**Kick-off: robotic lawn mower for small gardens**

A consumer garden brand wants a battery robotic mower to sell under its own name, and we are to build it under contract. Its customers have lawns up to 400 m² and want the grass kept short without attending to it. Plan for 6,000 mowers a year. This is a mid-priced product: cost matters in every choice, but not ahead of safety. The brand's dealers do the repairs, so wearing parts must change with hand tools.

**What it must do**
- Cover 400 m² within a ten-hour day, running 50 minutes on a charge at an average draw of 70 W or less.
- Cut at least 220 mm wide, at any height from 30 to 50 mm, set by the owner.
- Climb and turn on 40% slopes, including the change of slope at the foot of a bank.
- Stay outdoors all season, to IP44, and go home when it rains.
- Let the owner set its timetable on the machine itself.

**Limits**
- No more than 600 mm long, 500 mm wide and 280 mm high, to fit the brand's garage and cartons.
- No more than 10.5 kg, carried in one gloved hand.

**Safety**
- EN 50636-2-107 applies. The blade must stop within 2 s of a stop command or of the mower being lifted, however it is picked up. The stop control must be obvious and work with a slap of the hand.

**What it works with**
- The brand's boundary wire, laid round the lawn, which the mower must sense.
- The brand's dock, which supplies 29.4 V at 2 A through two sprung contacts, 70 mm above the ground and 210 mm apart, facing the arriving mower. Allow 5 mm of error in height and 20 mm sideways.

Processes and suppliers are open.

# The design

**What a 40% bank asks**

The slope decides most of the layout, so I start there. At 9.5 kg the mower weighs 93 N. On 40% (21.8 degrees) gravity pulls back with 34.6 N. I add a tenth of the weight on the ground for grass, 8.6 N, and get 43 N. Lugged wheels of 108 mm radius then need 4.7 N m, or 2.3 N m each.

I steer by the speed difference of two rear wheels and rest the nose on one caster. Four wheels with a steered axle would need a linkage and could not turn on the spot at the wire. Two casters would rock on uneven turf and take load off a drive wheel; three points always sit.

The drives try to lift the nose. I estimate the mass centre at 82 mm ahead of the axle and 36 mm above it. Its moment on the slope is 93 x (0.082 x 0.93 - 0.036 x 0.37) = 5.9 N m. The caster's 0.6 N m of it doesn't count, since its stem slides free, so 5.3 N m stands against 4.7 N m from the drives. That margin is thin, so the battery lies in the nose, 228 mm ahead of the axle. A pocket 80 mm behind the axle would be easier to reach, but moving the 0.39 kg pack there costs 1.1 N m, more than the margin. The pack's clamp is 5 mm steel, 0.67 kg, for the same reason: without it the nose would lift.

**Fitting two drives and a 250 mm blade into 450 mm**

Each wheel has a brushed 24 V motor with a 100:1 planetary gearbox, rated at 5 N m. The two lie end to end across the mower. Each is 131 mm long behind its gearbox face, and the faces stand 142 mm from the middle, so 22 mm remains between them, less the cable outlets. Worm gearboxes would let the motors lie lengthwise, but they waste about half the power, and I have 70 W for everything.

The wheel's middle is 61 mm outside the gearbox face, too far out to hang on the gearbox. A separate stainless shaft runs in two 12 x 24 x 6 bearings in a die-cast housing. With a bump of three times the 33 N wheel load, the outer bearing sees 100 x 33/10 = 330 N, well inside its static rating of about 1,400 N. A parallel key carries the gearbox's torque: 5.3 N m on a 6 mm radius is 883 N, over 12 x 1.5 mm of flank 49 MPa. A cross pin drives the wheel, and one M6 screw holds it on.

The blade, a one-piece star in hard 1.5 mm stainless, turns 99 mm ahead of the axle. The caster's stem is 188 mm further forward. As the caster swings, its wheel sweeps about 54 mm, and the blade circle begins 63 mm behind the stem, so they pass with 9 mm to spare. The rear of the blade runs under the motors' trough, 16 mm below it at the highest cut.

**Changing the cut without moving the chassis**

Raising the chassis would mean moving two drives and the caster together. I move only the blade motor. It drives the blade directly and stands in an aluminium cup, which slides 35 mm through the floor and gives 25 to 60 mm of cut. At both ends of travel the cup has 44 mm of guide. An M6 set screw with a brass tip locks it: at 1 N m it presses with about 830 N, and friction of 0.15 on two sides holds 250 N against 15 N of weight. Rings on the cup show each 5 mm. The price of moulded guides is play: unlocked, the blade's tip can lean up to about 2 mm.

The motor is 105 mm long and stands upright, so at the highest cut its top is 194 mm above the ground. The inner cover has a dome over it, and the shell follows.

**Stopping when it is picked up**

One relay feeds all three motors. When it drops, its rest contact lays 0.22 ohm across the blade motor as a brake. The stop button's switch is in the relay's coil circuit. If the nose is lifted, the caster's stem drops 8 mm and a magnet leaves a Hall switch. Lifted by the tail handle, though, the mower pivots on its caster, which stays up. So a pressure strip lies under the handle, where the fingers bear. Both sensors drop the relay without the processor.

Combs close the sides ahead of the wheels, with gaps of about 9.5 mm, and a toothed guard closes the rear. The guard ends 50 mm up and 121 mm behind the axle. It clears the foot of a 40% bank by 9 mm.

**Keeping the rain out**

A moulded tub carries everything, and an inner cover closes it on a sponge cord. The green shell is then only a coat, and its seams may leak. The alternative, sealing the shell itself, would need a tight joint round the wheel arches. The wheel and blade shafts leave the tub through lip seals, a rubber cap shuts off the caster's stem, the cup slides through an O-ring, and the handle's lead has a gland. A membrane vent lets the air breathe. Two studs on top sense rain. A two-line display and four keys sit in their own sealed box under a rubber flap. Two ferrite coils in towers under the nose sense the wire.

**Making 6,000 a year**

That volume pays for moulds. Thermoforming the shell would save tool cost, but it cannot form the screw bosses with the skin. The shell is ASA for sunlight, 3.5 mm thick, with slides behind its skirts. Tub, drive wheels, combs and guard are glass-filled polypropylene. The bumper is soft TPE, its sides hollowed from behind to a 4.5 mm wall so that they give. The bearing housings and the cup are die-cast, then turned at their fits and drilled. Flat steel pieces are stamped, and the caster's fork is one bent 10 mm rod.

Motors, seven-cell pack, display, switches, bearings and seals are bought. Leads run inside the tub from keyed plugs. On the main board only the two drives and the two coils share a plug size. The shell's three cables end in M12 plugs, no two alike.

**Building and repairing it**

The tub takes the caster bearings, coils and handle strip, then the drives from the sides, the blade unit and the caster. Battery, board and leads follow, then the cover with eleven screws. The finished shell plugs in and is held by six screws from below. Guard, wheels and blade come last, so a dealer changes them without opening the tub. The battery means taking off shell and cover.

**Check against the brief**

- Size: 540 x 450 x 252 mm of 600 x 500 x 280, met. Mass: 9.5 kg of 10.5, met.
- Cut: 250 mm wide for 220, and 25 to 60 mm high for 30 to 50, met with the play counted.
- Run time: 25.9 V x 2.5 Ah = 65 Wh, 55 minutes at 70 W from a new pack, but under 50 once a tenth of its capacity is lost. Its life at four charges a day must be worked out, and larger cells chosen if it is short. The draw is to be tested.
- Area: 44 rpm gives 30 m/min, or 7.5 m² a minute. Four charges in ten hours make 1,500 m², nearly four passes over 400 m². Real coverage is to be tested.
- Slope: the climb takes 4.7 N m for both wheels, against a limit of 4.9 that rests on my estimate of the mass centre; to be settled by balancing a built mower and climbing with the limit set, with more weight in the nose if it fails. The tail clears the foot of a bank by 9 mm, met on firm ground. Grip is to be tested, since the wheels need a friction of about 0.5. The nose is the weak spot: at full motor torque, 10.6 N m together, it would lift. So the processor must always limit the motors' current (the bridges now allow 3 A each), to keep the two together below 4.9 N m: when the mower pulls away with no drag from the grass, the spare push of 4.9/0.108 - 34.6 = 10.8 N acts 36 mm above the axle and takes 0.4 of the 5.3 N m that holds the nose down. Whether that leaves enough pull to turn on the bank has to be tested.
- Dock: the plates span 62 to 79 mm in height and 78 to 129 mm from the middle, where the contacts can lie at 65 to 75 and 85 to 125 mm; met.
- Blade stop: I estimate 1.5 s, and 1.9 s at worst, so the margin under 2 s is small; to be tested, with the rest of the standard. Missed when the tail or one side is lifted by anything but the handle: the caster stays up, and neither sensor notices. Before release each rear wheel needs lift sensing of its own that drops the relay. The drives are screwed rigidly to the tub, so a sealed mount has to be worked out that lets a wheel drop and work a switch when its 33 N load goes, yet doesn't trip on rough turf. The model lacks this sensing, and also the tilt and obstruction sensors that the standard calls for; these have to be added.
- IP44, the handle's strength and its 36 mm of room for gloved fingers, a slap on the stop button, whether users find it at once (it is red, on top) and the sensing of the wire: to be tested.
- Timetable and return in rain: provided for in keys, clock and rain studs; to be tested with the software.
- Hand-tool service: met; blade, wheels and battery are screwed, the caster's wheel pinned. Cost: not costed; to be done before moulds are ordered.

design.py (build123d, millimetres) builds the pieces and their assembly, and ends with product, the parts list, where each made piece names the folder of its shop programs. Its other words: bodies: what moves as one, the first standing still; joins: how the copies of a body hold; joints: a tree, each at 0 in the pose drawn; after: joints that move first; holds_by: the pair that keeps a setting, or hand, or load; lifted: off the floor for this move; stops: copies that meet at the end of a range; followers: pushed along until they touch; rolls: how it runs on the floor; springs: their two ends; cables: drawn only; order: each copy with the way it comes from, and how far; show: about six seconds of the product at work; comes_out: pulls right out; along: threaded on before the wire is fixed; yearly: how many are made in a year; spec: the ratings, loads, sizes and flows of such a product; drives: what moves each axis; tools: tool points with their payload. Part 1 of 4:

FILE: design.py
"""The origin is on the floor under the rear axle; the nose points to -x."""
import functools
import math

from build123d import *


WALL, SHELL_WALL, TUB_WALL = 3, 3.5, 4
AXLE_Z = 108
SIDES = (-1, 1)  # left, right
ON_BASE = (Align.CENTER, Align.CENTER, Align.MIN)

# Shell: its lines run from the foot of the nose, over the top, to the foot of the tail.
# crown (x, z); bonnet crease, flank valley, sponson shoulder and hem (x, y, z); bulge of the flank
SHELL_LINES = [
    ((-345, 20), (-334, 98, 20), (-315, 117, 20), (-314, 122, 20), (-306, 130, 20), 1),
    ((-344, 56), (-333, 97, 55), (-312, 117, 55), (-311, 122, 55), (-301, 136, 20), 1),
    ((-341.5, 96), (-330, 96, 92), (-310, 117, 90), (-309, 122, 89), (-295, 141, 20), 1),
    ((-336, 128), (-324, 96, 123), (-301, 123, 117), (-300, 128, 114), (-289, 146, 20), 1),
    ((-328, 150), (-316, 98, 144), (-293, 129, 135), (-293, 134, 131), (-282, 151, 20), 2),
    ((-313, 165), (-303, 101, 157), (-282, 136, 144), (-283, 142, 140), (-274, 157, 20), 2),
    ((-283, 177), (-273, 107, 171), (-258, 148, 148), (-261, 155, 143), (-257, 168, 20), 1),
    ((-234, 195), (-226, 117, 191), (-217, 164, 152), (-221, 176, 147), (-220, 185, 20), -2),
    ((-180, 212), (-176, 126, 208), (-170, 175, 156), (-174, 194, 153), (-174, 201, 20), -3),
    ((-120, 224), (-118, 137, 221), (-115, 180, 159), (-120, 207, 157), (-120, 214, 20), -3),
    ((-60, 233), (-60, 145, 230), (-60, 181, 161), (-62, 207, 157), (-62, 214, 20), -2),
    ((0, 238), (0, 152, 236), (-5, 182, 158), (-8, 207, 152), (-10, 213, 30), -1),
    ((55, 232), (46, 154, 229), (35, 181, 152), (30, 206, 144), (28, 211, 50), -1),
    ((103, 210), (88, 152, 204), (68, 178, 142), (60, 202, 134), (52, 206, 70), 0),
    ((145, 180), (125, 147, 174), (90, 173, 130), (78, 196, 124), (66, 200, 85), 1),  # tail
    ((166, 145), (146, 143, 142), (102, 169, 119), (88, 190, 116), (74, 195, 98), 1),
    ((169, 108), (149, 141, 108), (106, 167, 108), (93, 186, 108), (80, 191, 108), 1),
]
CREASE_STEP = (3.2, 3.6)  # out and down from the bonnet to the flank
HEM_Z, SKIRT_Z, TAIL_Z = 55, 28, 143  # lower edges of the shell
ARCH_R, LIP_R, OPENING_R, LIP_WIDTH = 117, 118.5, 112, 6
ARCH_INNER_Y, ARCH_Y, SKIRT_Y = 132, 221, 222.5  # at the height of the axle
SKIRT_TOP, SKIRT_FRONT_X, SKIRT_REAR_X, SKIRT_CORNER = 83, -149, -85, 4
COVE_WIDTH, COVE_ANGLES = 5.5, range(42, 155, 8)  # the blend between flank and wheel arch
SIDE_DRAFT = 1

# Bumper: half of its outline at the hem, and of its lower lip
BAND_PLAN = [(-360, 0), (-359, 38), (-352, 72), (-338, 104), (-316, 130), (-278, 160), (-240, 181), (-190, 201), (-150, 214), (-100, 220)]
LIP_PLAN = [(-369, 0), (-367, 38), (-358, 73), (-342, 106), (-319, 133), (-280, 163), (-248, 181), (-222, 186)]
BAND_LEAN = 0.045
BAND_TOP = [(-380, 84), (-318, 91), (-155, 109), (-117, 143), (-100, 144)]  # x, z
BAND_FOOT = [(-380, 53), (-153, 50), (-152, SKIRT_Z), (-100, SKIRT_Z - 1)]
BAND_ROUND, LIP_HEIGHT, LIP_STEP, BUMPER_GAP = 4, 7, (4, 1.4), 0.4
BAND_WALL, HOLLOW_FROM_Y = 4.5, 77  # the band is hollow from behind
GRILLE_X, GRILLE_FOOT, GRILLE_TOP, GRILLE_SWEEP, GRILLE_RADII = -350.5, 56, 175, 41, (380, 240)  # it sweeps back toward its top
GRILLE_RIBS, RIB_PITCH, RIB_DEPTH = 18, 7.4, 3
FRAME_PATH = [(73.5, 56), (73.2, 72), (72.9, 88), (72.6, 104), (72, 119), (70, 133), (65, 146), (55.5, 156.5), (40, 164), (21, 168), (0, 169)]  # y, z of its middle
FRAME_WIDTH, FRAME_PROUD = 11, 2.5
GRILLE_PEGS, PEG_D, PEG_BARB = (FRAME_PATH[3], FRAME_PATH[6]), 5, 0.7  # they snap through the shell
WING_PEGS, WING_PEG_D = ((212, 101), (211.5, 123)), 3.5  # y, z; they stand in the front of the wheel arch
WING_GROOVES, GROOVE_PITCH, GROOVE_FIRST, GROOVE_SLANT, GROOVE_WIDTH, GROOVE_DEPTH = 11, 7.4, (-232, 60), 10.5, 4.8, 2.6
CONTACT_CENTRE, CONTACT_R, CONTACT_Z = (-237, 41), 118, 70.5
CONTACT_ANGLE, CONTACT_SWEEP, CONTACT_HEIGHT, CONTACT_T, CONTACT_CORNER, CONTACT_RIM = 33.5, 30, 18, 1, 3.5, (1.8, 0.8)
STUD_ANGLE, STUD_PAD_R = 41, 102.6  # charging stud and its seat inside the shell

# Side combs and rear guard
COMB_AT, COMB_HEADING, COMB_SCREWS, COMB_SCREW_Z, COMB_SCREW_LENGTH = (-203.4, 178.2), 21.1, (-40, 40), 71, 16
COMB_TEETH, TOOTH_PITCH, FIRST_TOOTH, TOOTH_TIP_Z, TOOTH_WIDTH, TOOTH_DEPTH, COMB_BOSS = 9, 14, -58.5, 27, 4.4, 9, 5
COMB_TOP_Z, COMB_LAND, SEAT_DRAFT = 82, 9, 0.5  # at each screw a long land lies on a seat inside the shell
COMB_PILOT = 2.8  # a comb's screws form their thread in the shell and run on into the bumper
GUARD_X, GUARD_HALF, GUARD_TIP_Z, GUARD_TEETH = (88, 110, 121), 205, 50, 27
GUARD_SCREWS = [(97, side * y) for side in SIDES for y in (40, 121)]
GUARD_RIB = 7  # depth of its ribs

# Stop button and rain studs
SURROUND_PLAN = (-28, 25, 85, 46)  # front, widest place, rear, half width
SURROUND_TOP = [(-40, 254, 3), (25, 242.5, 3), (95, 219, 3)]  # x, z and the fall to y = 60
STOP_X, DISH_R, DISH_Z, DISH_TILT, DISH_FLARE, SMALL_WALL = 23, 34, 235, 8, 25, 2.5
BUTTON_D, BUTTON_RISE, BUTTON_DOME_R = 44, 8, 90
BUTTON_FLANGE_D, BUTTON_FLANGE_Z, BUTTON_WALL = 55, 223, 2
WELL_R, WELL_Z, SURROUND_BOSS_R = 38, 211, 29
SURROUND_SCREWS = [(STOP_X + SURROUND_BOSS_R * math.cos(a), SURROUND_BOSS_R * math.sin(a)) for a in map(math.radians, (60, 180, 300))]
SPRING_D, SPRING_WIRE, SPRING_FITTED, SPRING_FREE, SPRING_COILS = 34, 1.5, 15, 27, 3
SWITCH_D, SWITCH_HEAD, SWITCH_DEPTH, SWITCH_TABS, TAB_LENGTH = 16, (18, 2), 26, (-4, 0, 4), 7  # panel push button
PLUNGER_D, PLUNGER_RISE, PLUNGER_TRAVEL = 12, 3, 2.5  # it opens at half of its travel
SWITCH_PRESS, BUTTON_SLACK = 2.3, 0.7  # the button lands on the switch's own head
BUTTON_TRAVEL = BUTTON_SLACK + SWITCH_PRESS
GATE_PAD = (-22, 0, 237)  # under the surround
RAIN_X, RAIN_HALF, RAIN_Z, RAIN_PAD = -52, 4.5, 233.9, 4.4

# Display, keys and flap on the tail
DECK_TILT = 38
DECK = Plane((120, 0, 185.5), x_dir=(1, 0, -math.tan(math.radians(DECK_TILT))), z_dir=(math.tan(math.radians(DECK_TILT)), 0, 1))
BEZEL_X, BEZEL_HALF, BEZEL_T, BEZEL_DEPTH = (-40, 43), 54, 3.5, 7.9
OPENING_X, OPENING_HALF, GASKET_D, GASKET_AT, GASKET_GROOVE = (-25.6, 38.6), 41.5, 2, 2, (2.2, 1.35)
BEZEL_SCREWS = [(x, side * 48.5) for x in (-19, 34) for side in SIDES]
HINGE_X, HINGE_Z, HINGE_D, HINGE_HALF, NECK_X, FLAP_Z, FLAP_T, FLAP_OPEN = -33, 2.7, 5, 48, 4, 5.5, 3, 142
LCD_X, LCD_HOLES, WINDOW_SIZE, WINDOW_T = 20, (31, 75), (26, 74), 1
KEY_X, KEY_YS, KEY_D, KEY_BOARD_SIZE, KEY_BOARD_HOLES = -11, (-24, -8, 8, 24), 9, (23, 80), (-36, 36)
KEY_SOCKET_Y, RIBBON_AT = -18, (9.9, 14)
KEY_WEB = (2.6, 0.8)  # width and thickness of the skirt round a key
CATCH_HALF, CATCH_NIB, CATCH_Z, CATCH_DEPTH = 7, 1.2, 2, 0.7  # the flap's hook snaps under a nib on the bezel
BOX_X, BOX_HALF, BOX_DEPTH, BOX_WALL, BOX_FLANGE = (-23.5, 41.2), 42.3, 19, 2, (3.9, 3)  # shuts the display from behind
GROMMET_DROP, GROMMET_HOLE = 10.5, 8

# Tub and inner cover
TUB_PLAN = [(-308, 42), (-236, 104), (-128, 139), (118, 139)]  # half of the wall's outside, under the rim
TUB_CORNER, TUB_DRAFT, FLOOR_Z, TROUGH_Z, TROUGH_X = 22, 2, 106, 78, -36
RIM_Z, RIM_WIDTH, CORD_D, CORD_AT, COVER_Z = 138, 14, 3, 0.5, 140
ROOF_Z, DOME_Z, DOME_X, DOME_HALF = 163, 210, (-148, -26), 50
GUARD_Z = TROUGH_Z
HANDLE_X, HANDLE_HALF, HANDLE_WIDTH, HANDLE_WALL = 171, 80, 18, 3.6  # a gloved hand has 36 ahead of its bar and 38 above it
HANDLE_FOOT, HANDLE_TOP, HANDLE_CROWN, HANDLE_CELLS, CELL_PITCH = 84, 98, 105, 11, 11.6
HANDLE_RAMP = [(TUB_PLAN[3][0] + RIM_WIDTH, RIM_Z - WALL), (HANDLE_X - HANDLE_WIDTH, HANDLE_TOP)]  # its arms come down from the rim
STRIP_X, STRIP_SIZE, STRIP_FLOOR, STRIP_SCREW_Y = HANDLE_X - HANDLE_WIDTH / 2, (17, 154, 7), 2, 70.5  # the fingers press this switch
GLAND_AT, GLAND_D, GLAND_HEIGHT, GLAND_SEAL_GAP = (-109, 100), 12, 21, 1.2  # y, z in the rear wall
TOWER_AT, TOWER_D, TOWER_Z, COIL_Z, COIL_D, COIL_LENGTH = (-228, 80), 34, 72, 85, 16, 18
VENT_AT, VENT_HOLE_D = (20, -40), 12
BATTERY_X, BATTERY_SIZE, PAD_T = -228, (75, 135, 25), 2.5
CLAMP_Z, CLAMP_T, CLAMP_HOLE = FLOOR_Z + TUB_WALL + BATTERY_SIZE[2] + PAD_T, 5, 5
CLAMP_PLAN = [(-268, 27.5), (-300, 27.5), (-300, 40), (-252, 80), (-170, 80)]  # half of it, from the notch round the caster's stem
CLAMP_SCREWS = [(x, side * 42) for x in (-278, -184) for side in SIDES]
BOARD_X, BOARD_Z, BOARD_SIZE, BOARD_T = 69, 105, (86, 170), 1.6
BOARD_HOLES = [(x, y) for x in (-38, 38) for y in (-80, 80)] + [(-38, 0), (38, 0)]
PILOT, SCREW_HOLE, BOSS_D = 3.3, 4.6, 8.6  # for thread-forming screws of 4.2

# Ways of the cables
FORK_X, FORKS = -115, {"left coil": (-72, 3), "right coil": (72, 3), "lift": (-100, 3), "battery": (125, 4.5)}  # y and width of the slot
CONNECTORS = {"display": (-55, -86, 180, "A", 8), "stop": (-55, 86, 0, "D", 4), "charge": (-90, 105, 180, "A", 3)}  # M12: x, y, heading, coding, pins
CONNECTOR_HOLE, CONNECTOR_TAIL, PLUG_SINK, PLUG_BEND, PLUG_ARM = 16.2, 19, 4.5, 26, 29
CLIPS = {"display": (92, -66, 185), "stop": (STOP_X, 56, 205), "charge": (-236, 0, 176)}  # bosses in the shell
SOCKET_SEAL_T, SOCKET_SEAL_GAP = 1.5, 1.2  # the rubber washer under a socket's flange, free and squeezed
HARNESS_D, CLIP_T, CLIP_REACH = 5, 1.2, 10.5

# Rear wheels
WHEEL_Y, DISC_R, RIM_R, WHEEL_WIDTH, TREAD_R, WHEEL_PHASE = 222, 94, 91.5, 38, 100, 91.5
POCKETS, POCKET_AT, POCKET_R, POCKET_REACH, POCKET_DEPTH = 5, 66, 32, 80, 6
DISC_HOLES, DISC_HOLE_R, DISC_HOLE_D, RECESS_D, RECESS_DEPTH = 32, 86, 2.2, 29, 5.5
LUGS, LUG_PHASE = 18, 1.5
WHEEL_KEYS, TREAD_STRETCH = 10, 2  # the tread is moulded so much under the rim's radius
RETAINER_RADII, RETAINER_SCREW_R, RETAINER_SQUEEZE, RETAINER_SEAT = (71, 95), 79, 0.3, 0.8  # the ring that clamps the tread

# Wheel drives, measured outward from the gearbox's face
GEARBOX_Y, GEARBOX_D, GEARBOX_LENGTH, CAN_LENGTH, ENCODER_LENGTH, GEAR_RATIO = 142, 42, 50, 67, 14, 100
GEARBOX_PILOT, GEARBOX_PCD, GEARBOX_THREAD, GEAR_SHAFT_D, GEAR_SHAFT_LENGTH, LEAD_AT = 25, 32, 10, 12, 20, 9
PARALLEL_KEY_B = 4  # width
PARALLEL_KEY_H = 4  # height
PARALLEL_KEY_L = 16  # length over the round ends
PARALLEL_KEY_CHAMFER = 0.2  # chamfer of the long edges
KEY_AT, KEY_DEPTHS, RELIEF_D = 11, (2.5, 1.8), 5  # keyways to DIN 6885: depths in shaft and hub
SPIGOT_D, SPIGOT_LENGTH, FLANGE_SIDE, FLANGE_T, FLANGE_PITCH, HOUSING_LENGTH = 44, 5, 51, 4, 41, 51
SHAFT_D, SHAFT_EASE, HEAD_D, HEAD_FROM, HEAD_TO, SHAFT_END, CROSS_PIN_AT = 12, 0.04, 19.5, 3, 24, 72, 59.5
BEARING_D, BEARING_W, BEARINGS_AT, CHAMBER_D, CLIP_AT, SEAL_AT = 24, 6, (25, 35), 20.5, 41, 44
SHOULDER_D, WHEEL_THREAD, O_RING_CORD, O_RING_GROOVE, SEALING_RING_T = 15, 8, 2, (2.5, 1.6), 1
SHIM_T, SHAFT_GROOVE, BORE_GROOVE = 1.5, (11.5, 1.1), (25.2, 1.3)  # DIN 471 12 and DIN 472 24

# Blade, spindle and cutting height
BLADE_X, CUT_HEIGHT, CUT_RANGE = -99, 40, (25, 60)
BLADE_D, BLADE_T, BLADE_ROOT, BLADE_TIP, BLADE_BEVEL, BLADE_LAND, BLADE_HOLE = 250, 1.5, 42, 20, 25, 0.2, 5.5
HUB_D, HUB_T, HUB_PILOT, HUB_PILOT_LENGTH, HUB_PCD, HUB_NECK, HUB_HEIGHT, HUB_FLOOR, HUB_SCREW_AT = 46, 9, 15, 2, 35, 20, 16.5, 2.5, 12.5
CUP_RISE, CUP_D, CUP_LENGTH, CUP_FLOOR, CUP_COLLAR, CUP_BOSS = 25, 70, 80, 4, (77, 8), (30, 6)
TICK_PITCH, TICK_WIDTH, TICK_DEPTH = 5, 0.5, 0.2
SPINDLE_D, SPINDLE_LENGTH, SPINDLE_PILOT, SPINDLE_PCD, MOTOR_SHAFT_D, SHAFT_FLAT = 60, 105, 22, 45, 8, 3
HOLDER_HEIGHT, HOLDER_D, RING_D, RING_BORE, RING_T, RING_SCREW_R, LOCK_DROP = 20, 79, 112, 100, 1.5, 59, 13
WIPER_CORD, WIPER_SEAT = 3, (2.5, 3.5)  # the seat's depth and width; squeezed 0.3 or more with the cup locked off centre
LOCK_NUT_AT, LOCK_NUT_T, LOCK_WALL, HOLDER_O_RING = 38.5, 5.2, 5, 90
COLLAR_Z = CUT_RANGE[0] + CUP_RISE + CUP_LENGTH
POST_X, POST_Z = BLADE_X + 41, COLLAR_Z + CUT_RANGE[1] - CUT_RANGE[0] + CUP_COLLAR[1]

# Caster
CASTER_X, TRAIL, CASTER_R, CASTER_HALF, CASTER_ROUND = -287, 16, 35, 25, 9
CASTER_SWING = -80
ROD_D, ROD_BEND, ROD_ARM_Y, ROD_RUN_Z, ROD_END_Y, STEM_TOP_Z, ROD_CHAMFER = 10, 15, 42, 81, -30, 146.5, 0.8
CASTER_SEAT, CASTER_BOSS_Z, CASTER_DROP, COLLAR_D, COLLAR_PIN = 15, 128, 8, 16, 4.5
CASTER_BEARING_D, CASTER_BEARING_W, WELD_STEP = 22, 6, 1.5  # bearing 6900
CASTER_PRESS, CASTER_FLOAT, SLEEVE_LENGTH = 0.1, 0.2, 2
SWIVELS_AT = (FLOOR_Z, CASTER_BOSS_Z - BEARING_W)  # two 6901 bearings; the stem slides in a bush in each
AXLE_PIN_Y, STEM_PIN_Z, MAGNET_COLLAR_Z = CASTER_SEAT + CASTER_BEARING_W + SLEEVE_LENGTH + CASTER_FLOAT + 1.5, FLOOR_Z - 4.5, CASTER_BOSS_Z + 1 + CASTER_DROP
MAGNET_D, MAGNET_T, MAGNET_Z, MAGNET_SKIN = 4, 2, STEM_TOP_Z + 0.3, 0.8  # 29 mT at the Hall switch, 2 mT with the stem dropped
SENSOR_Z, SENSOR_PITCH = 154, 44  # the lift sensor bridges the stem
CAP_D, CAP_LENGTH, CAP_WALL, CAP_Z = 30, 28, 1, CASTER_BOSS_Z - 5  # shuts the stem off from the tub

# Sockets (JST PH, XH and VH) on the main board, from its middle: name, kind, x, y; only like leads share a kind
SOCKET_SERIES = {"PH": (2, 4.5, 6, 2), "XH": (2.5, 5.8, 7, 3), "VH": (3.96, 8.5, 9.4, 10)}  # pitch, width, height, amperes a way
SOCKETS = {
    "battery": ("VH5", 34, 58), "charge": ("VH3", -14, 75), "blade": ("VH2", -34, 20), "blade encoder": ("PH3", -35, -13),
    "left drive": ("XH6", -35, -34), "right drive": ("XH6", -35, 44), "left coil": ("XH3", -35, -65), "right coil": ("XH3", -35, 66),
    "lift": ("XH5", -25, -75), "display": ("XH7", 33, -61), "stop": ("XH4", 1, -75), "handle": ("XH2", 16, -76),
}
SOCKET_KINDS = {kind: (int(kind[2]), *SOCKET_SERIES[kind[:2]][:3]) for kind, _, _ in SOCKETS.values()}  # ways, pitch, width, height


def lerp(table, u):
    """The value at u, on straight lines through a table of (u, value)."""
    (u0, v0), (u1, v1) = next(((a, b) for a, b in zip(table, table[1:]) if u <= b[0]), table[-2:])
    return v0 + (v1 - v0) * (u - u0) / (u1 - u0)


def slope(degrees):
    return math.tan(math.radians(degrees))


def flip(v):
    return Vector(v.X, -v.Y, v.Z)


def both(shape):
    """A right-hand feature and its left-hand twin."""
    return [shape, shape.mirror(Plane.XZ)]


def cone(at, d, height, draft=1.0):
    """A boss or pin on the point at, d across there, which narrows by its draft; a negative height points down."""
    return Solid.make_cone(d / 2, d / 2 - abs(height) * slope(draft), abs(height), Plane(at, z_dir=(0, 0, math.copysign(1, height))))


def across(outline, y0, y1):
    """The solid of a side view (edges in x and z) from y0 to y1."""
    return Solid.extrude(Pos(0, y0, 0) * Face(Wire(outline)), (0, y1 - y0, 0))


def side_lines(*points):
    return [Edge.make_line((a[0], 0, a[1]), (b[0], 0, b[1])) for a, b in zip(points, points[1:])]


def faired(rows, t):
    """The row at t on a cubic B-spline that has the rows as its control points."""
    rows = [[2 * a - b for a, b in zip(*rows[:2])], *rows, [2 * b - a for a, b in zip(*rows[-2:])]]
    k = min(max(int(t), 0), len(rows) - 4)
    u = t - k
    weights = ((1 - u) ** 3, 3 * u**3 - 6 * u**2 + 4, -3 * u**3 + 3 * u**2 + 3 * u + 1, u**3)
    return [sum(w * v for w, v in zip(weights, column)) / 6 for column in zip(*rows[k : k + 4])]


def shell_guides(t):
    """Guide points of half a section: bonnet, crease, foot of the step, flank, valley, shoulder, hem."""
    def lines(u):
        r = faired([[c[0], 0, c[1], *e, *v, *s, *h, bulge] for c, e, v, s, h, bulge in SHELL_LINES], u)
        return [Vector(r[k : k + 3]) for k in range(0, 15, 3)] + [r[15]]

    crown, crease, valley, shoulder, hem, bulge = lines(t)
    run = [b - a for a, b in zip(lines(t - 0.05), lines(t + 0.05))]
    bonnet = crease + (crown - crease) / 0.75
    bonnet = Vector(bonnet.X, 0.55 * crease.Y, bonnet.Z)
    out = (crease - bonnet).normalized()
    foot = crease + out * CREASE_STEP[0] - run[1].cross(out).normalized() * CREASE_STEP[1]
    flank = (foot + valley) / 2 + (run[1] + run[2]).cross(valley - foot).normalized() * 2 * bulge
    return [bonnet, crease, foot, flank, valley, shoulder, hem]


def shell_section(t, offset):
    """A whole section of the shell, offset outward from its face, with a blend in the valley."""
    guides = shell_guides(t)
    runs = [b - a for a, b in zip(shell_guides(t - 0.05), shell_guides(t + 0.05))]
    legs = [Vector(0, 1, 0), *(b - a for a, b in zip(guides, guides[1:])), guides[-1] - guides[-2]]
    moved = []
    for point, run, before, after in zip(guides, runs, legs, legs[1:]):
        n, m = run.cross(before).normalized(), run.cross(after).normalized()
        point = point + (n + m) * (offset / (1 + n.dot(m)))
        moved.append(Vector(point.X, point.Y, guides[0].Z) if t in (0, len(SHELL_LINES) - 1) else point)
    bonnet, crease, foot, flank, valley, shoulder, hem = moved
    part = lambda a, b, share: a + (b - a) * share
    tail, shelf = part(valley, flank, 0.12), part(valley, shoulder, 0.2)
    half = [(crease, foot), (foot, flank, tail), (tail, valley, shelf), (shelf, shoulder), (shoulder, hem)]
    curves = [(flip(crease), flip(bonnet), bonnet, crease), *half, (hem, flip(hem)), *([flip(p) for p in c[::-1]] for c in half[::-1])]
    return Wire([Edge.make_bezier(*c) for c in curves])


@functools.cache
def hull(offset=0.0):
    """Bonnet, flanks and sponsons as one solid; a negative offset gives the room inside."""
    return Solid.make_loft([shell_section(k / 2, offset) for k in range(2 * len(SHELL_LINES) - 1)])


def pierce(solid, start, way):
    """Where a line first meets a solid, and the outward way there."""
    return solid.find_intersection_points(Axis(start, way))[0]


def arch_outline(radius, offset):
    """Side view of a wheel arch, which runs down into the skirt ahead of the wheel."""
    r, lean = radius + offset, math.radians(3)
    front, rear = [(side * r * math.cos(lean), AXLE_Z + r * math.sin(lean)) for side in SIDES]
    knee = (front[0] - (front[1] - SKIRT_TOP) * math.tan(lean), SKIRT_TOP + 0.25 * offset)
    toe = (knee[0] + (SKIRT_FRONT_X + LIP_R + 2) * (knee[1] - 10) / (SKIRT_TOP - SKIRT_Z), 10)
    top = Edge.make_three_point_arc((rear[0], 0, rear[1]), (0, 0, AXLE_Z + r), (front[0], 0, front[1]))
    return [top, *side_lines(front, knee, toe, (rear[0] + 5, 10), rear)]


def drafted_side(solid, y):
    """The solid, cut off at a side face that leans in by its draft and passes y at the axle."""
    return solid.split(Plane((0, y, AXLE_Z), z_dir=(0, 1, slope(SIDE_DRAFT))), Keep.BOTTOM)


def arch(offset=0.0):
    """The right wheel arch: roof, raised lip and skirt."""
    roof = across(arch_outline(ARCH_R, offset), ARCH_INNER_Y + offset, ARCH_Y - LIP_WIDTH + 1.5)
    lip = drafted_side(across(arch_outline(LIP_R, offset), 150, 240), ARCH_Y + offset)
    lip = lip.split(Plane((0, ARCH_Y - LIP_WIDTH - min(offset, 0) / 3, AXLE_Z), z_dir=(0, 1, -0.012)), Keep.TOP)
    if offset >= 0:
        lip = lip.fillet(2.2, [e for e in lip.faces().sort_by(Axis.Y)[-1].edges() if e.center().Z > 20])
    corners = [(-LIP_R + 0.5 - offset, SKIRT_TOP + offset), (SKIRT_FRONT_X - 5.5 - offset, 14), (-60, 14), (-60, SKIRT_TOP + 1 + offset)]
    skirt = drafted_side(across(side_lines(*corners, corners[0]), ARCH_Y - LIP_WIDTH + 1, 240), SKIRT_Y + offset)
    return roof.fuse(lip, skirt)


def arch_cove():
    """The blend between the right flank and the roof of its arch."""
    sections = []
    for angle in COVE_ANGLES:
        width = COVE_WIDTH * (0.3 if angle in (COVE_ANGLES[0], COVE_ANGLES[-1]) else 1)
        at = lambda radius, y: Vector(radius * math.cos(math.radians(angle)), y, AXLE_Z + radius * math.sin(math.radians(angle)))
        root, top = (pierce(hull(), at(radius, 300), (0, -1, 0))[0].Y for radius in (ARCH_R, ARCH_R + width))
        ends = [at(ARCH_R - 0.2, root + width), at(ARCH_R - 1, root - 1), at(ARCH_R + width, top - 0.2)]
        sections.append(Wire([Edge.make_bezier(ends[2], at(ARCH_R + 0.4, root + 0.4), ends[0]), *(Edge.make_line(a, b) for a, b in zip(ends, ends[1:]))]))
    return Solid.make_loft(sections)


def shell_edge():
    """Side view of the shell's lower edge, from ahead of the nose to behind the tail."""
    rear_x = math.sqrt(OPENING_R**2 - (TAIL_Z - AXLE_Z) ** 2)
    corner, knee = Vector(SKIRT_REAR_X, 0, SKIRT_Z), Vector(-OPENING_R, 0, SKIRT_TOP - 2)
    heel, shin = corner - Vector(SKIRT_CORNER, 0, 0), corner + (knee - corner).normalized() * SKIRT_CORNER
    front = side_lines((-420, HEM_Z), (SKIRT_FRONT_X - 3.5, HEM_Z), (SKIRT_FRONT_X - 2, SKIRT_Z), (heel.X, heel.Z))
    skirt = [Edge.make_tangent_arc(heel, (1, 0, 0), shin), *side_lines((shin.X, shin.Z), (knee.X, knee.Z), (-OPENING_R, AXLE_Z))]
    opening = Edge.make_three_point_arc((-OPENING_R, 0, AXLE_Z), (0, 0, AXLE_Z + OPENING_R), (rear_x, 0, TAIL_Z))
    return [*front, *skirt, opening, *side_lines((rear_x, TAIL_Z), (220, TAIL_Z))]


def above_shell_edge():
    """All that lies above the shell's lower edge; the wheel openings reach only through the arches."""
    sides = across([*shell_edge(), *side_lines((220, TAIL_Z), (220, 290), (-420, 290), (-420, HEM_Z))], -270, 270)
    middle = across(side_lines((-130, TAIL_Z), (130, TAIL_Z), (130, 240), (-130, 240), (-130, TAIL_Z)), -120, 120)
    return sides.fuse(middle, *(cone((x, y, RIM_Z), BOSS_D + 3, 8, -5) for x, y in SHELL_SCREWS if x > 0))


def plan_curve(points, z, offset=0.0):
    """A curve round the nose at height z, through half of its points, offset outward."""
    whole = [Vector(x, -y, z) for x, y in points[:0:-1]] + [Vector(x, y, z) for x, y in points]
    ways = [whole[min(k + 1, len(whole) - 1)] - whole[max(k - 1, 0)] for k in range(len(whole))]
    return Edge.make_spline([p + Vector(-w.Y, w.X, 0).normalized() * offset for p, w in zip(whole, ways)])


def band_curve(z):
    return plan_curve(BAND_PLAN, z, BAND_LEAN * (HEM_Z - z))


def closed(curve):
    return Wire([curve, Edge.make_line(curve @ 1, curve @ 0)])


def grille_x(y, z):
    """The face that the crests of the grille's ribs lie on."""
    radius = lerp(list(zip((GRILLE_FOOT, GRILLE_TOP), GRILLE_RADII)), z)
    return GRILLE_X + (z - GRILLE_FOOT) * slope(4.5) + GRILLE_SWEEP * math.exp((z - GRILLE_TOP) / 16) + y * y / (2 * radius)


def frame_path():
    """Middle line of the grille's frame, as points and their outward ways, from the left foot to the right one."""
    points = [Vector(0, -y, z) for y, z in FRAME_PATH] + [Vector(0, y, z) for y, z in FRAME_PATH[-2::-1]]
    ways = [(points[min(k + 1, len(points) - 1)] - points[max(k - 1, 0)]).normalized() for k in range(len(points))]
    return [(p, Vector(0, -w.Z, w.Y)) for p, w in zip(points, ways)]


def grille():
    """The ribbed panel and its frame, solid to the rear."""
    sections = []
    for z in (GRILLE_FOOT, 76, 96, 115, 132, 146, 157, 165, 171, GRILLE_TOP):
        at = lambda y, depth: Vector(grille_x(y, z) + depth, y, z)
        ribs = [(k - GRILLE_RIBS / 2 - 0.5) * RIB_PITCH for k in range(GRILLE_RIBS + 2)]
        waves = [Edge.make_bezier(at(y - 0.38 * RIB_PITCH, RIB_DEPTH), at(y - 0.3 * RIB_PITCH, -RIB_DEPTH / 3), at(y + 0.3 * RIB_PITCH, -RIB_DEPTH / 3), at(y + 0.38 * RIB_PITCH, RIB_DEPTH)) for y in ribs]
        back = [waves[-1] @ 1, Vector(-270, ribs[-1] + 8, z), Vector(-270, ribs[0] - 8, z), waves[0] @ 0]
        sections.append(Wire([*waves, *(Edge.make_line(a @ 1, b @ 0) for a, b in zip(waves, waves[1:])), *(Edge.make_line(a, b) for a, b in zip(back, back[1:]))]))
    path = frame_path()
    outline = Edge.make_spline([p + Vector(-370, 0, 0) - Vector(0, 0, 1) * (k in (0, len(path) - 1)) for k, (p, _) in enumerate(path)])
    panel = Solid.make_loft(sections) & Solid.extrude(Face(closed(outline)), (84, 0, 0))
    hoops = []
    for p, out in path:
        half = FRAME_WIDTH / 2 - 2.9 * out.Z**2
        inner, outer = (q + Vector(grille_x(q.Y, q.Z) + 4 - FRAME_PROUD - out.Z**2, 0, 0) for q in (p - out * half, p + out * half))
        roots = [Vector(-280, q.Y, q.Z) + out * way * (-280 - q.X) * slope(3.5) for q, way in ((outer, 1), (inner, -1))]
        nose = Edge.make_bezier(inner, inner - Vector(5.3, 0, 0), outer - Vector(5.3, 0, 0), outer)
        hoops.append(Wire([nose, *(Edge.make_line(a, b) for a, b in zip([outer, *roots], [*roots, inner]))]))
    return panel, Solid.make_loft(hoops)


def wing_groove(k):
    """The cutter of one groove in the right wing; it runs out toward the nose."""
    x0, z = GROOVE_FIRST[0] + k * GROOVE_SLANT, GROOVE_FIRST[1] + k * GROOVE_PITCH
    curve, sections = band_curve(z), []
    table = [(p.X, p.Y) for p in (curve @ (0.7 + 0.3 * j / 40) for j in range(41))]
    for j in range(7):
        x = x0 + (-104 - x0) * j / 6
        deep = GROOVE_DEPTH * min(1, (x - x0) / 16) - 0.3
        floor, mouth = lerp(table, x) - deep, GROOVE_WIDTH / 2 + 1.2
        sections.append(Wire.make_polygon([(x, floor, z - 1.1), (x, floor, z + 1.1), (x, floor + 4.6, z + mouth), (x, floor + 4.6, z - mouth)]))
    return Solid.make_loft(sections)


def band_view():
    """The band and its wing, seen from the side."""
    view = Face(Wire(side_lines(*BAND_TOP, *BAND_FOOT[::-1], BAND_TOP[0])))
    view = view.fillet_2d(14, [v for v in view.vertices() if (round(v.X), round(v.Z)) in BAND_TOP[1:3]])
    return view.fillet_2d(5, [v for v in view.vertices() if (round(v.X), round(v.Z)) == BAND_TOP[3]])


def bumper_lip(inset, drop, radius):
    """One tier of the lip under the grille."""
    top, foot = BAND_FOOT[0][1] + LIP_HEIGHT - 1 - drop, lambda x: lerp(BAND_FOOT, x) - 0.3 + inset / 8
    lip = Solid.extrude(Face(closed(plan_curve(LIP_PLAN, 40, -inset))), (0, 0, 30))
    lip &= across(side_lines((-380, foot(-380)), (-200, foot(-200)), (-200, top + 2), (-380, top), (-380, foot(-380))), -240, 240)
    return lip.fillet(radius, [e for e in lip.edges() if e.geom_type != GeomType.LINE])


def contact_seat(grow, inside, outside):
    """The outline of the right contact plate's recess, made larger by grow, between two radii."""
    ends = [CONTACT_CENTRE[1] + CONTACT_R * math.sin(math.radians(CONTACT_ANGLE + side * (CONTACT_SWEEP / 2 + 1))) for side in SIDES]
    with BuildPart(mode=Mode.PRIVATE) as seat:
        with BuildSketch(Plane.YZ.offset(-380)):
            with Locations((sum(ends) / 2, CONTACT_Z)):
                RectangleRounded(ends[1] - ends[0] + 2 * grow, CONTACT_HEIGHT + 2 + 2 * grow, 4 + grow)
        extrude(amount=75)
        with Locations((*CONTACT_CENTRE, CONTACT_Z)):
            Cylinder(outside, 40, mode=Mode.INTERSECT)
            Cylinder(inside, 40, mode=Mode.SUBTRACT)
    return seat.part


@functools.cache
def bumper_form():
    """The bumper's outside, as a solid that reaches into the shell."""
    with BuildPart() as form:
        add(Solid.make_loft([closed(band_curve(z)) for z in (20, 150)], ruled=True))
        add(across(band_view().edges(), -240, 240), mode=Mode.INTERSECT)
        rim = [e for e in form.edges() if e.center().Z > BAND_TOP[0][1] and e.geom_type != GeomType.LINE and (e @ 0.5).X < -101 and abs((e @ 0.5).Z - lerp(BAND_TOP, (e @ 0.5).X)) < 2]
        fillet(rim, BAND_ROUND)
        with BuildSketch(Plane.YZ.offset(-380)):  # the band stops at the grille
            with Locations((0, 110)):
                Rectangle(2 * FRAME_PATH[0][0] - 3, 106)
        extrude(amount=70, taper=1, mode=Mode.SUBTRACT)
        add(grille())
        add([bumper_lip(0, LIP_STEP[1], 2.2), bumper_lip(LIP_STEP[0], 0, 1.3)])
        add([g for k in range(WING_GROOVES) for g in both(wing_groove(k))], mode=Mode.SUBTRACT)
        add(both(contact_seat(CONTACT_RIM[0], CONTACT_R - 4, CONTACT_R + CONTACT_RIM[1])))
        add(both(contact_seat(0, CONTACT_R - CONTACT_T, CONTACT_R + 5)), mode=Mode.SUBTRACT)
    return form.part


def prism(face, z0, z1, draft=0.0):
    """A flat face drawn from z0 to z1; it narrows on its way by the draft."""
    face = Pos(0, 0, z0 - face.center().Z) * (face.face() if not isinstance(face, Face) else face)
    return extrude(face, abs(z1 - z0), dir=(0, 0, math.copysign(1, z1 - z0)), taper=draft, mode=Mode.PRIVATE).solid()


def panel(x0, x1, y0, y1, radius=0.0):
    face = Face(Wire.make_polygon([(x0, y0), (x1, y0), (x1, y1), (x0, y1)]))
    return face.fillet_2d(radius, face.vertices()) if radius else face


def bore(at, way, d, depth):
    return Solid.make_cylinder(d / 2, depth, Plane(at, z_dir=way))


def turned(*points):
    """The solid of a profile of (radius, z) about the z axis."""
    return Solid.revolve(Face(Wire.make_polygon([(r, 0, z) for r, z in points])), 360, Axis.Z)


def polar(radius, degrees, x=0.0):
    return x + radius * math.cos(math.radians(degrees)), radius * math.sin(math.radians(degrees))


def on_rim(side, share, offset):
    """A place beside the tub's wall: along one side of its plan, and so far out from it."""
    a, b = (Vector(p) for p in TUB_PLAN[side : side + 2])
    way = (b - a).normalized()
    p = a + (b - a) * share + Vector(-way.Y, way.X) * offset
    return p.X, p.Y


def twins(points):
    return [(x, side * y) for x, y in points for side in SIDES]


COVER_SCREWS = [(TUB_PLAN[0][0] - 9.5, 0), *twins([on_rim(0, 0.78, 9.5), on_rim(1, 0.8, 9.5), on_rim(2, 0.32, 9.5), on_rim(2, 0.77, 9.5), (TUB_PLAN[3][0] + 9.5, 45)])]
SHELL_SCREWS = twins([on_rim(0, 0.35, 20.5), on_rim(1, 0.42, 20.5), (TUB_PLAN[3][0] + 20.5, 96)])
RING_SCREWS = [polar(RING_SCREW_R, a) for a in (45, 135, 225, 315)]


def comb_plane(side):
    """A comb's middle plane: x runs back along it and y up."""
    along = Vector(*polar(1, side * COMB_HEADING))
    return Plane((COMB_AT[0], side * COMB_AT[1], 0), x_dir=along, z_dir=along.cross(Vector(0, 0, 1)))


def comb_screw(side, along):
    """The face of a comb's land that its screw bears on; z points into the mower."""
    middle = comb_plane(side)
    return Plane(middle.from_local_coords((along, COMB_SCREW_Z, side * COMB_BOSS / 2)), x_dir=(0, 0, 1), z_dir=middle.z_dir * side)


def stud_plane(side, radius, angle=STUD_ANGLE):
    """A place on a charging stud's axis; z points into the mower and x up."""
    out = Vector(*polar(1, 180 - side * angle))
    return Plane(Vector(CONTACT_CENTRE[0], side * CONTACT_CENTRE[1], CONTACT_Z) + out * radius, x_dir=(0, 0, 1), z_dir=-out)


def grille_pegs():
    """Where each peg of the grille leaves the shell's wall, and the way into the shell there."""
    places = [pierce(hull(-SHELL_WALL), (-400, side * y, z), (1, 0, 0)) for y, z in GRILLE_PEGS for side in SIDES]
    return [(at, -out) for at, out in places]


def wing_pegs():
    """Where each peg of a wing enters the wheel arch."""
    return [Vector(-math.sqrt(ARCH_R**2 - max(z - AXLE_Z, 0) ** 2), side * y, z) for y, z in WING_PEGS for side in SIDES]


def shell_drillings():
    """Holes that are drilled after moulding: where each starts, its way, diameter and depth."""
    studs = [(stud_plane(side, STUD_PAD_R), 4.5) for side in SIDES]
    combs = [(comb_screw(side, along).offset(-COMB_BOSS), COMB_PILOT) for side in SIDES for along in COMB_SCREWS]
    bezel = [(Plane(DECK.from_local_coords(p), z_dir=DECK.z_dir), 3.4) for p in BEZEL_SCREWS]
    pegs = [(at - Vector(6, 0, 0), Vector(1, 0, 0), PEG_D + 0.2, 10) for at, _ in grille_pegs()]
    pegs += [(at - Vector(0.5, 0, 0), Vector(1, 0, 0), WING_PEG_D + 0.2, 6) for at in wing_pegs()]
    return [(seat.origin, -seat.z_dir, d, 7) for seat, d in studs + combs + bezel] + pegs


def bumper_drillings():
    studs = [(stud_plane(side, CONTACT_R - CONTACT_T), 6, 14) for side in SIDES]
    combs = [(comb_screw(side, along).offset(-COMB_BOSS - 4), 2.5, COMB_SCREW_LENGTH - COMB_BOSS - 3.8) for side in SIDES for along in COMB_SCREWS]
    return [(seat.origin, seat.z_dir * (1 if d == 6 else -1), d, depth) for seat, d, depth in studs + combs]


def deck_recess(grow):
    """The flat seat for the display in the tail; it runs out at its lower end, so that rain drains."""
    seat = DECK.offset(-grow) * panel(BEZEL_X[0] - 1 - grow / 2, 60, -BEZEL_HALF - 1 - grow, BEZEL_HALF + 1 + grow, 5 + grow)
    mouth = Pos(0, 0, 30) * (DECK.offset(-grow) * panel(BEZEL_X[0] - 2.5 - grow / 2, 60, -BEZEL_HALF - 2.5 - grow, BEZEL_HALF + 2.5 + grow, 6.5 + grow))
    return Solid.make_loft([seat.outer_wire(), mouth.outer_wire()], ruled=True)


def display_opening(grow):
    return panel(OPENING_X[0] - grow, OPENING_X[1] + grow, -OPENING_HALF - grow, OPENING_HALF + grow, 2 + grow)


def seat_pad(seat):
    """A flat seat on the shell's inside, which runs up until it fades into the wall."""
    face = Plane(seat.origin, x_dir=seat.x_dir + seat.z_dir * slope(SEAT_DRAFT), z_dir=seat.z_dir - seat.x_dir * slope(SEAT_DRAFT))
    ends = [Wire.make_polygon([(x, -half, 0), (x, half, 0), (x, half + 2, -5), (x, -half - 2, -5)]) for x, half in ((-25, 5.5), (35, 6.5))]
    return face.location * Solid.make_loft(ends, ruled=True)


def rain_pad(z0, z1):
    return prism(panel(RAIN_X - 4, RAIN_X + 4, -RAIN_HALF - 4, RAIN_HALF + 4, 3.9), z0, z1, -10)


@functools.cache
def shell_form():
    """The shell's outside, as one solid."""
    with BuildPart() as form:
        add([hull(), *both(arch())])
        add(both(arch_cove()))
        add([rain_pad(RAIN_Z, RAIN_Z - 2), cone(GATE_PAD, 5, -2.5, -3)])
        add([deck_recess(0), cone((STOP_X, 0, WELL_Z), 2 * WELL_R - 1, 40, -1.5)], mode=Mode.SUBTRACT)
        # in the well of the stop button: a ring round the spring
        add(Pos(STOP_X, 0, WELL_Z) * turned((SPRING_D / 2 + 0.5, 0), (SPRING_D / 2 + 2.3, 0), (SPRING_D / 2 + 2.1, 2.5), (SPRING_D / 2 + 0.7, 2.5)))
    return form.part


@functools.cache
def shell_room():
    """The room inside the shell, with its bosses, seats and openings."""
    with BuildPart() as room:
        add([hull(-SHELL_WALL), *both(arch(-SHELL_WALL))])
        add([deck_recess(SHELL_WALL), cone((STOP_X, 0, WELL_Z - SHELL_WALL), 2 * (WELL_R + SHELL_WALL) - 1, 40, -1.5), rain_pad(RAIN_Z - RAIN_PAD, RAIN_Z)], mode=Mode.SUBTRACT)
        boss = turned((PILOT / 2, 0), (BOSS_D / 2 - 0.3, 0), (BOSS_D / 2 + 0.2, 55), (PILOT / 2 - 0.3, 55))
        add([*(Pos(x, y, RIM_Z) * boss for x, y in SHELL_SCREWS), *(Pos(at) * boss for at in CLIPS.values())], mode=Mode.SUBTRACT)
        web = Solid.make_loft([Pos(0, 0, z) * panel(3, reach, -t, t).outer_wire() for z, reach, t in ((6, 5, 0.8), (46, 45, 1.25))], ruled=True)
        add([Pos(x, y, RIM_Z) * Rot(0, 0, 180 * (x < 0)) * web for x, y in SHELL_SCREWS], mode=Mode.SUBTRACT)
        seats = [stud_plane(side, STUD_PAD_R) for side in SIDES] + [comb_screw(side, along).offset(-COMB_BOSS) for side in SIDES for along in COMB_SCREWS]
        add([seat_pad(seat) for seat in seats], mode=Mode.SUBTRACT)
        rims = [Pos(0, 0, -drop) * (DECK * display_opening(grow)) for drop, grow in ((7, 0.3), (0, 0))]
        add(Solid.make_loft([rim.outer_wire() for rim in rims], ruled=True))  # opening for the display
        add([cone((x, y, WELL_Z), 3.8, -SHELL_WALL - 1, -1) for x, y in SURROUND_SCREWS])
        add(cone((STOP_X + 33, 0, WELL_Z), 5, -SHELL_WALL - 1, -1))  # drain
        add(cone((STOP_X, 0, WELL_Z), SWITCH_D + 0.2, -SHELL_WALL - 1, -1))
        add([cone((RAIN_X, side * RAIN_HALF, RAIN_Z), 3.2, -RAIN_PAD - 1, -1) for side in SIDES])
    return room.part


def make_shell():
    with BuildPart() as shell:
        add(shell_form())
        add(above_shell_edge(), mode=Mode.INTERSECT)
        add(shell_room(), mode=Mode.SUBTRACT)
        add([bore(at - way, way, d, depth + 1) for at, way, d, depth in shell_drillings()], mode=Mode.SUBTRACT)
    return shell.part


def bumper_hollow():
    """The room behind the right half of the band, which is drawn off rearward; pads stay for the stud, the screws and the wing's pegs."""
    def along_x(x0, x1, y0, y1, z0, z1, grow):
        ends = [Plane.YZ.offset(x) * panel(y0 - d, y1 + d, z0 - d, z1 + d).outer_wire() for x, d in ((x0, max(-grow, 0)), (x1, max(grow, 0)))]
        return Solid.make_loft(ends, ruled=True)

    stud = stud_plane(1, CONTACT_R - CONTACT_T - 6).origin
    screws = [comb_screw(1, along).offset(4 - COMB_SCREW_LENGTH).origin for along in COMB_SCREWS]
    pads = [along_x(p.X - 40, p.X + reach, p.Y - 14, p.Y + 14, p.Z - half, p.Z + half, -0.7) for p, reach, half in [(stud, 14, 5), *((p, 6, 3.3) for p in screws)]]
    pads += [along_x(-200, -100, 190, 230, z - 2, z + 2, -1) for _, z in WING_PEGS]
    with BuildPart(mode=Mode.PRIVATE) as hollow:
        add(Solid.make_loft([closed(plan_curve(BAND_PLAN, z, BAND_LEAN * (HEM_Z - z) - BAND_WALL)) for z in (20, 150)], ruled=True))
        add(across(band_view().outer_wire().offset_2d(-BAND_WALL, Kind.INTERSECTION).edges(), 0, 240), mode=Mode.INTERSECT)
        add(along_x(-370, -90, HOLLOW_FROM_Y, 240, 0, 160, 4), mode=Mode.INTERSECT)
        add(pads, mode=Mode.SUBTRACT)
    return hollow.part


def bumper_pegs():
    """Barbed pegs behind the grille's frame, and plain ones on the ends of the wings."""
    rearward = lambda at, profile: Plane(at, z_dir=(1, 0, 0)).location * turned((0, profile[0][1]), *profile, (0, profile[-1][1]))
    r, pegs = PEG_D / 2, []
    for at, inward in grille_pegs():
        barb = rearward(at, [(r + PEG_BARB, -4), (r + PEG_BARB, 2.5), (r - 0.8, 7)]).split(Plane(at + inward * 0.1, z_dir=inward), Keep.TOP)
        pegs.append(barb.fuse(rearward(at, [(r + 0.05, -7.5), (r - 0.05, 2)])))
    return pegs + [rearward(at, [(WING_PEG_D / 2 + 0.05, -2), (WING_PEG_D / 2, 2.8), (WING_PEG_D / 2 - 0.7, 3.8)]) for at in wing_pegs()]


def make_bumper():
    with BuildPart() as bumper:
        add(bumper_form())
        add(both(bumper_hollow()), mode=Mode.SUBTRACT)
        add(hull(BUMPER_GAP), mode=Mode.SUBTRACT)
        add(both(arch(BUMPER_GAP)), mode=Mode.SUBTRACT)
        add(bumper_pegs())
        add([bore(at - way, way, d, depth + 1) for at, way, d, depth in bumper_drillings()], mode=Mode.SUBTRACT)
    return bumper.part


def make_contact_plate():
    with BuildPart() as plate:
        with BuildSketch(Plane.XZ.rotated((0, 0, -CONTACT_SWEEP / 2))):
            with Locations((CONTACT_R - CONTACT_T / 2, 0)):
                Rectangle(CONTACT_T, CONTACT_HEIGHT)
        revolve(axis=Axis.Z, revolution_arc=CONTACT_SWEEP)
        fillet(plate.edges().group_by(SortBy.LENGTH)[0], CONTACT_CORNER)
    return plate.part

def make_side_comb():
    """One comb serves both sides: it is the same on both faces."""
    last = FIRST_TOOTH + (COMB_TEETH - 1) * TOOTH_PITCH
    root = BAND_FOOT[1][1] - 0.6
    with BuildPart() as comb:
        with BuildSketch() as back:
            left, right = COMB_SCREWS[0] - 7, COMB_SCREWS[1] + 7
            Polygon((FIRST_TOOTH - 13, root - 3), (last + 2, root - 3), (last + 2, HEM_Z - 1), (right + 2, HEM_Z - 1), (right, COMB_TOP_Z), (left, COMB_TOP_Z), (left - 2, HEM_Z - 1), (FIRST_TOOTH - 13, HEM_Z - 1), align=None)
            _, shoulders, top = back.vertices().group_by(Axis.Y)
            fillet([*top, *shoulders.sort_by(Axis.X)[1:3]], 5)
        extrude(amount=WALL / 2, taper=1)
        with BuildSketch() as lands:  # they lean as the shell's seats do, and their outer corners clear its curved wall
            with Locations(*[(x, (HEM_Z + COMB_TOP_Z) / 2) for x in COMB_SCREWS]):
                Rectangle(COMB_LAND, COMB_TOP_Z - HEM_Z - 2)
            corners = lands.vertices().group_by(Axis.Y)[-1].sort_by(Axis.X)
            chamfer([corners.first, corners.last], 6)
            fillet(lands.vertices(), 1.5)
        extrude(amount=COMB_BOSS, taper=1)
        split(bisect_by=Plane((0, COMB_SCREW_Z, COMB_BOSS / 2), z_dir=(0, slope(SEAT_DRAFT), 1)), keep=Keep.BOTTOM)
        with BuildSketch():
            with Locations(*[(FIRST_TOOTH + k * TOOTH_PITCH, (root + TOOTH_TIP_Z) / 2) for k in range(COMB_TEETH)]):
                RectangleRounded(TOOTH_WIDTH + 0.1, root - TOOTH_TIP_Z, 1.5)
        extrude(amount=TOOTH_DEPTH / 2, taper=1)
        with BuildSketch():  # the first tooth is a wedge
            Polygon((FIRST_TOOTH - 13, root - 2.5), (FIRST_TOOTH - 1.5, TOOTH_TIP_Z + 2), (FIRST_TOOTH, TOOTH_TIP_Z + 2), (FIRST_TOOTH, root - 2.5), align=None)
        extrude(amount=COMB_BOSS / 2, taper=1)
        add([cone((x, COMB_SCREW_Z, 0), 4, 3, -1) for x in COMB_SCREWS], mode=Mode.SUBTRACT)
        mirror(about=Plane.XY)
    return comb.part


def make_rear_guard():
    """It lies under the tub's floor, and its ends reach behind the wheels."""
    front, neck, rear = GUARD_X
    half = [(rear, GUARD_HALF), (neck, GUARD_HALF), (neck, GUARD_HALF - 25), (front, 135)]
    with BuildPart() as guard:
        with BuildSketch(Plane.XY.offset(GUARD_Z)) as plate:
            Polygon(*half, *((x, -y) for x, y in half[::-1]), align=None)
            fillet(plate.vertices(), 3)
            with Locations(*GUARD_SCREWS):
                Circle(SCREW_HOLE / 2, mode=Mode.SUBTRACT)
        extrude(amount=-WALL)
        spine = (neck + rear) / 2
        ribs = [panel(spine - 1.3, spine + 1.3, 2 - GUARD_HALF, GUARD_HALF - 2), *(panel(front + 1.5, spine, y + aside - 1.1, y + aside + 1.1) for _, y in GUARD_SCREWS for aside in (-7, 7))]
        add([prism(rib, GUARD_Z - WALL, GUARD_Z - WALL - GUARD_RIB, 1) for rib in ribs])
        pitch = (2 * GUARD_HALF - 2 * TOOTH_WIDTH) / (GUARD_TEETH - 1)
        tooth = prism(panel(neck + 1, rear - 1, -TOOTH_WIDTH / 2, TOOTH_WIDTH / 2, 1.2), GUARD_Z - WALL, GUARD_TIP_Z, 1)
        add([Pos(0, (k - (GUARD_TEETH - 1) / 2) * pitch) * tooth for k in range(GUARD_TEETH)])
    return guard.part


def dish_plane(lift=0.0):
    return Plane((STOP_X, 0, DISH_Z + lift), x_dir=(1, 0, -slope(DISH_TILT)), z_dir=(slope(DISH_TILT), 0, 1))


def surround_body(inset):
    """The stop button's surround, solid, made smaller by inset."""
    front, widest, rear, half = SURROUND_PLAN

    def outline(z):
        d = inset + (z - 234) * slope(4)
        f, r, h = front + d, rear - d, half - d
        quarter = [Edge.make_bezier((f, 0, z), (f, 0.55 * h, z), (widest - 0.56 * (widest - f), h, z), (widest, h, z)), Edge.make_bezier((widest, h, z), (widest + 20, h, z), (r - 25, h - 1, z), (r - 9, h - 3, z)), Edge.make_bezier((r - 9, h - 3, z), (r, h - 4.1, z), (r, h - 12, z))]
        return Wire([*quarter, Edge.make_line((r, h - 12, z), (r, 12 - h, z)), *(e.mirror(Plane.XZ) for e in quarter)])

    def camber(x, z, fall):
        corners = [(x, 60, z - fall), (x, 60, 190), (x, -60, 190), (x, -60, z - fall)]
        return Wire([Edge.make_three_point_arc(corners[-1], (x, 0, z), corners[0]), *(Edge.make_line(a, b) for a, b in zip(corners, corners[1:]))])

    return Solid.make_loft([outline(200), outline(262)], ruled=True) & Solid.make_loft([camber(x, z - inset * 1.05, fall) for x, z, fall in SURROUND_TOP])


def dish(grow):
    return cone((STOP_X, 0, DISH_Z - 15), 2 * (DISH_R + 1.1 * grow - 15 * slope(DISH_FLARE)), 40, -DISH_FLARE).split(dish_plane(-grow), Keep.TOP)


@functools.cache
def surround_form():
    with BuildPart() as form:
        add(surround_body(0))
        add(dish(0), mode=Mode.SUBTRACT)
        fillet(next(f for f in form.faces() if len(f.inner_wires()) == 1).edges(), 2.6)
    return form.part


def surround_bosses():
    return [cone((x, y, WELL_Z), 6.8, 35, -0.7) for x, y in SURROUND_SCREWS]


@functools.cache
def surround_room():
    with BuildPart() as room:
        add(surround_body(SMALL_WALL))
        add(dish(SMALL_WALL), mode=Mode.SUBTRACT)
        add(surround_bosses(), mode=Mode.SUBTRACT)
        rib = prism(panel(BUTTON_D / 2 + 0.9, SURROUND_BOSS_R - 2, -0.9, 0.9), BUTTON_FLANGE_Z + BUTTON_WALL, 246, -0.6)
        add([Pos(STOP_X, 0) * Rot(0, 0, a) * rib for a in range(0, 360, 60)], mode=Mode.SUBTRACT)  # the button's upper stops
        add([cone((x, y, WELL_Z), 2.8, 30, 0.5).split(dish_plane(-SMALL_WALL), Keep.BOTTOM) for x, y in SURROUND_SCREWS])
        add(cone((STOP_X, 0, BUTTON_FLANGE_Z + 3), BUTTON_D + 1, 20, 0.6).split(dish_plane(), Keep.BOTTOM))
    return room.part


def under_surround():
    """The shell that the surround's edge follows, less the well."""
    return hull(0.3).cut(bore((STOP_X, 0, WELL_Z - 1), (0, 0, 1), 2 * WELL_R + 1, 50))


def make_stop_surround():
    with BuildPart() as surround:
        add(surround_form())
        add(surround_room(), mode=Mode.SUBTRACT)
        add(under_surround(), mode=Mode.SUBTRACT)
    return surround.part


def button_cap(inset):
    """The button's domed cap, solid, made smaller by inset."""
    centre = Pos(-STOP_X, 0, -BUTTON_FLANGE_Z) * dish_plane(BUTTON_RISE - BUTTON_DOME_R).location * Rot(0, 90, 0)
    cap = cone((0, 0, 0), BUTTON_D + 0.3 - 2 * inset, 30, 1) & centre * Solid.make_sphere(BUTTON_DOME_R - inset)
    return cap.fillet(3.5 - inset, cap.faces().filter_by(GeomType.SPHERE).edges())


def make_stop_button():
    """Its origin is the middle of the flange's underside."""
    landing = WELL_Z + SWITCH_HEAD[1] + BUTTON_TRAVEL - BUTTON_FLANGE_Z
    with BuildPart() as button:
        add(button_cap(0))
        with BuildSketch():
            Circle(BUTTON_FLANGE_D / 2)
            with PolarLocations(SURROUND_BOSS_R, 3, 60):
                Circle(3.9, mode=Mode.SUBTRACT)
        extrude(amount=BUTTON_WALL)
        add(button_cap(BUTTON_WALL), mode=Mode.SUBTRACT)
        with BuildPart():  # a cross of ribs is the spring's seat; its middle works the switch and lands on the switch's head
            rib = prism(panel(-24, 24, -0.55, 0.55), landing, 25, -0.5)
            add([rib, Rot(0, 0, 90) * rib])
            r, seat = SWITCH_HEAD[0] / 2, WELL_Z + SPRING_FITTED - BUTTON_FLANGE_Z
            add(turned((r, landing), (BUTTON_D, landing), (BUTTON_D, seat), (r + 2, seat)), mode=Mode.SUBTRACT)
            add(cone((0, 0, landing), PLUNGER_D + 0.8, PLUNGER_RISE - SWITCH_PRESS, 5), mode=Mode.SUBTRACT)
            add(button_cap(BUTTON_WALL / 2).fuse(cone((0, 0, 0), BUTTON_D - 8, landing)), mode=Mode.INTERSECT)
    return button.part


def make_stop_spring():
    with BuildPart() as spring:
        Cylinder(SPRING_D / 2, SPRING_FITTED, align=ON_BASE)
        Cylinder(SPRING_D / 2 - SPRING_WIRE, SPRING_FITTED, align=ON_BASE, mode=Mode.SUBTRACT)
    return spring.part


LCD_SCREWS = [(LCD_X + x * LCD_HOLES[0] / 2, y * LCD_HOLES[1] / 2) for x in SIDES for y in SIDES]
DISPLAY_SCREWS = LCD_SCREWS + [(KEY_X, y) for y in KEY_BOARD_HOLES]


def hinge_slot(side):
    """The bearing of one of the flap's trunnions, open toward the shell."""
    r = HINGE_D / 2 + 0.2
    arc = Edge.make_three_point_arc((HINGE_X - r, 0, HINGE_Z), (HINGE_X, 0, HINGE_Z + r), (HINGE_X + r, 0, HINGE_Z))
    return across([arc, *side_lines((HINGE_X + r, HINGE_Z), (HINGE_X + r + 0.1, 0), (HINGE_X - r - 0.1, 0), (HINGE_X - r, HINGE_Z))], side * (HINGE_HALF - 7), side * (HINGE_HALF + 0.4))
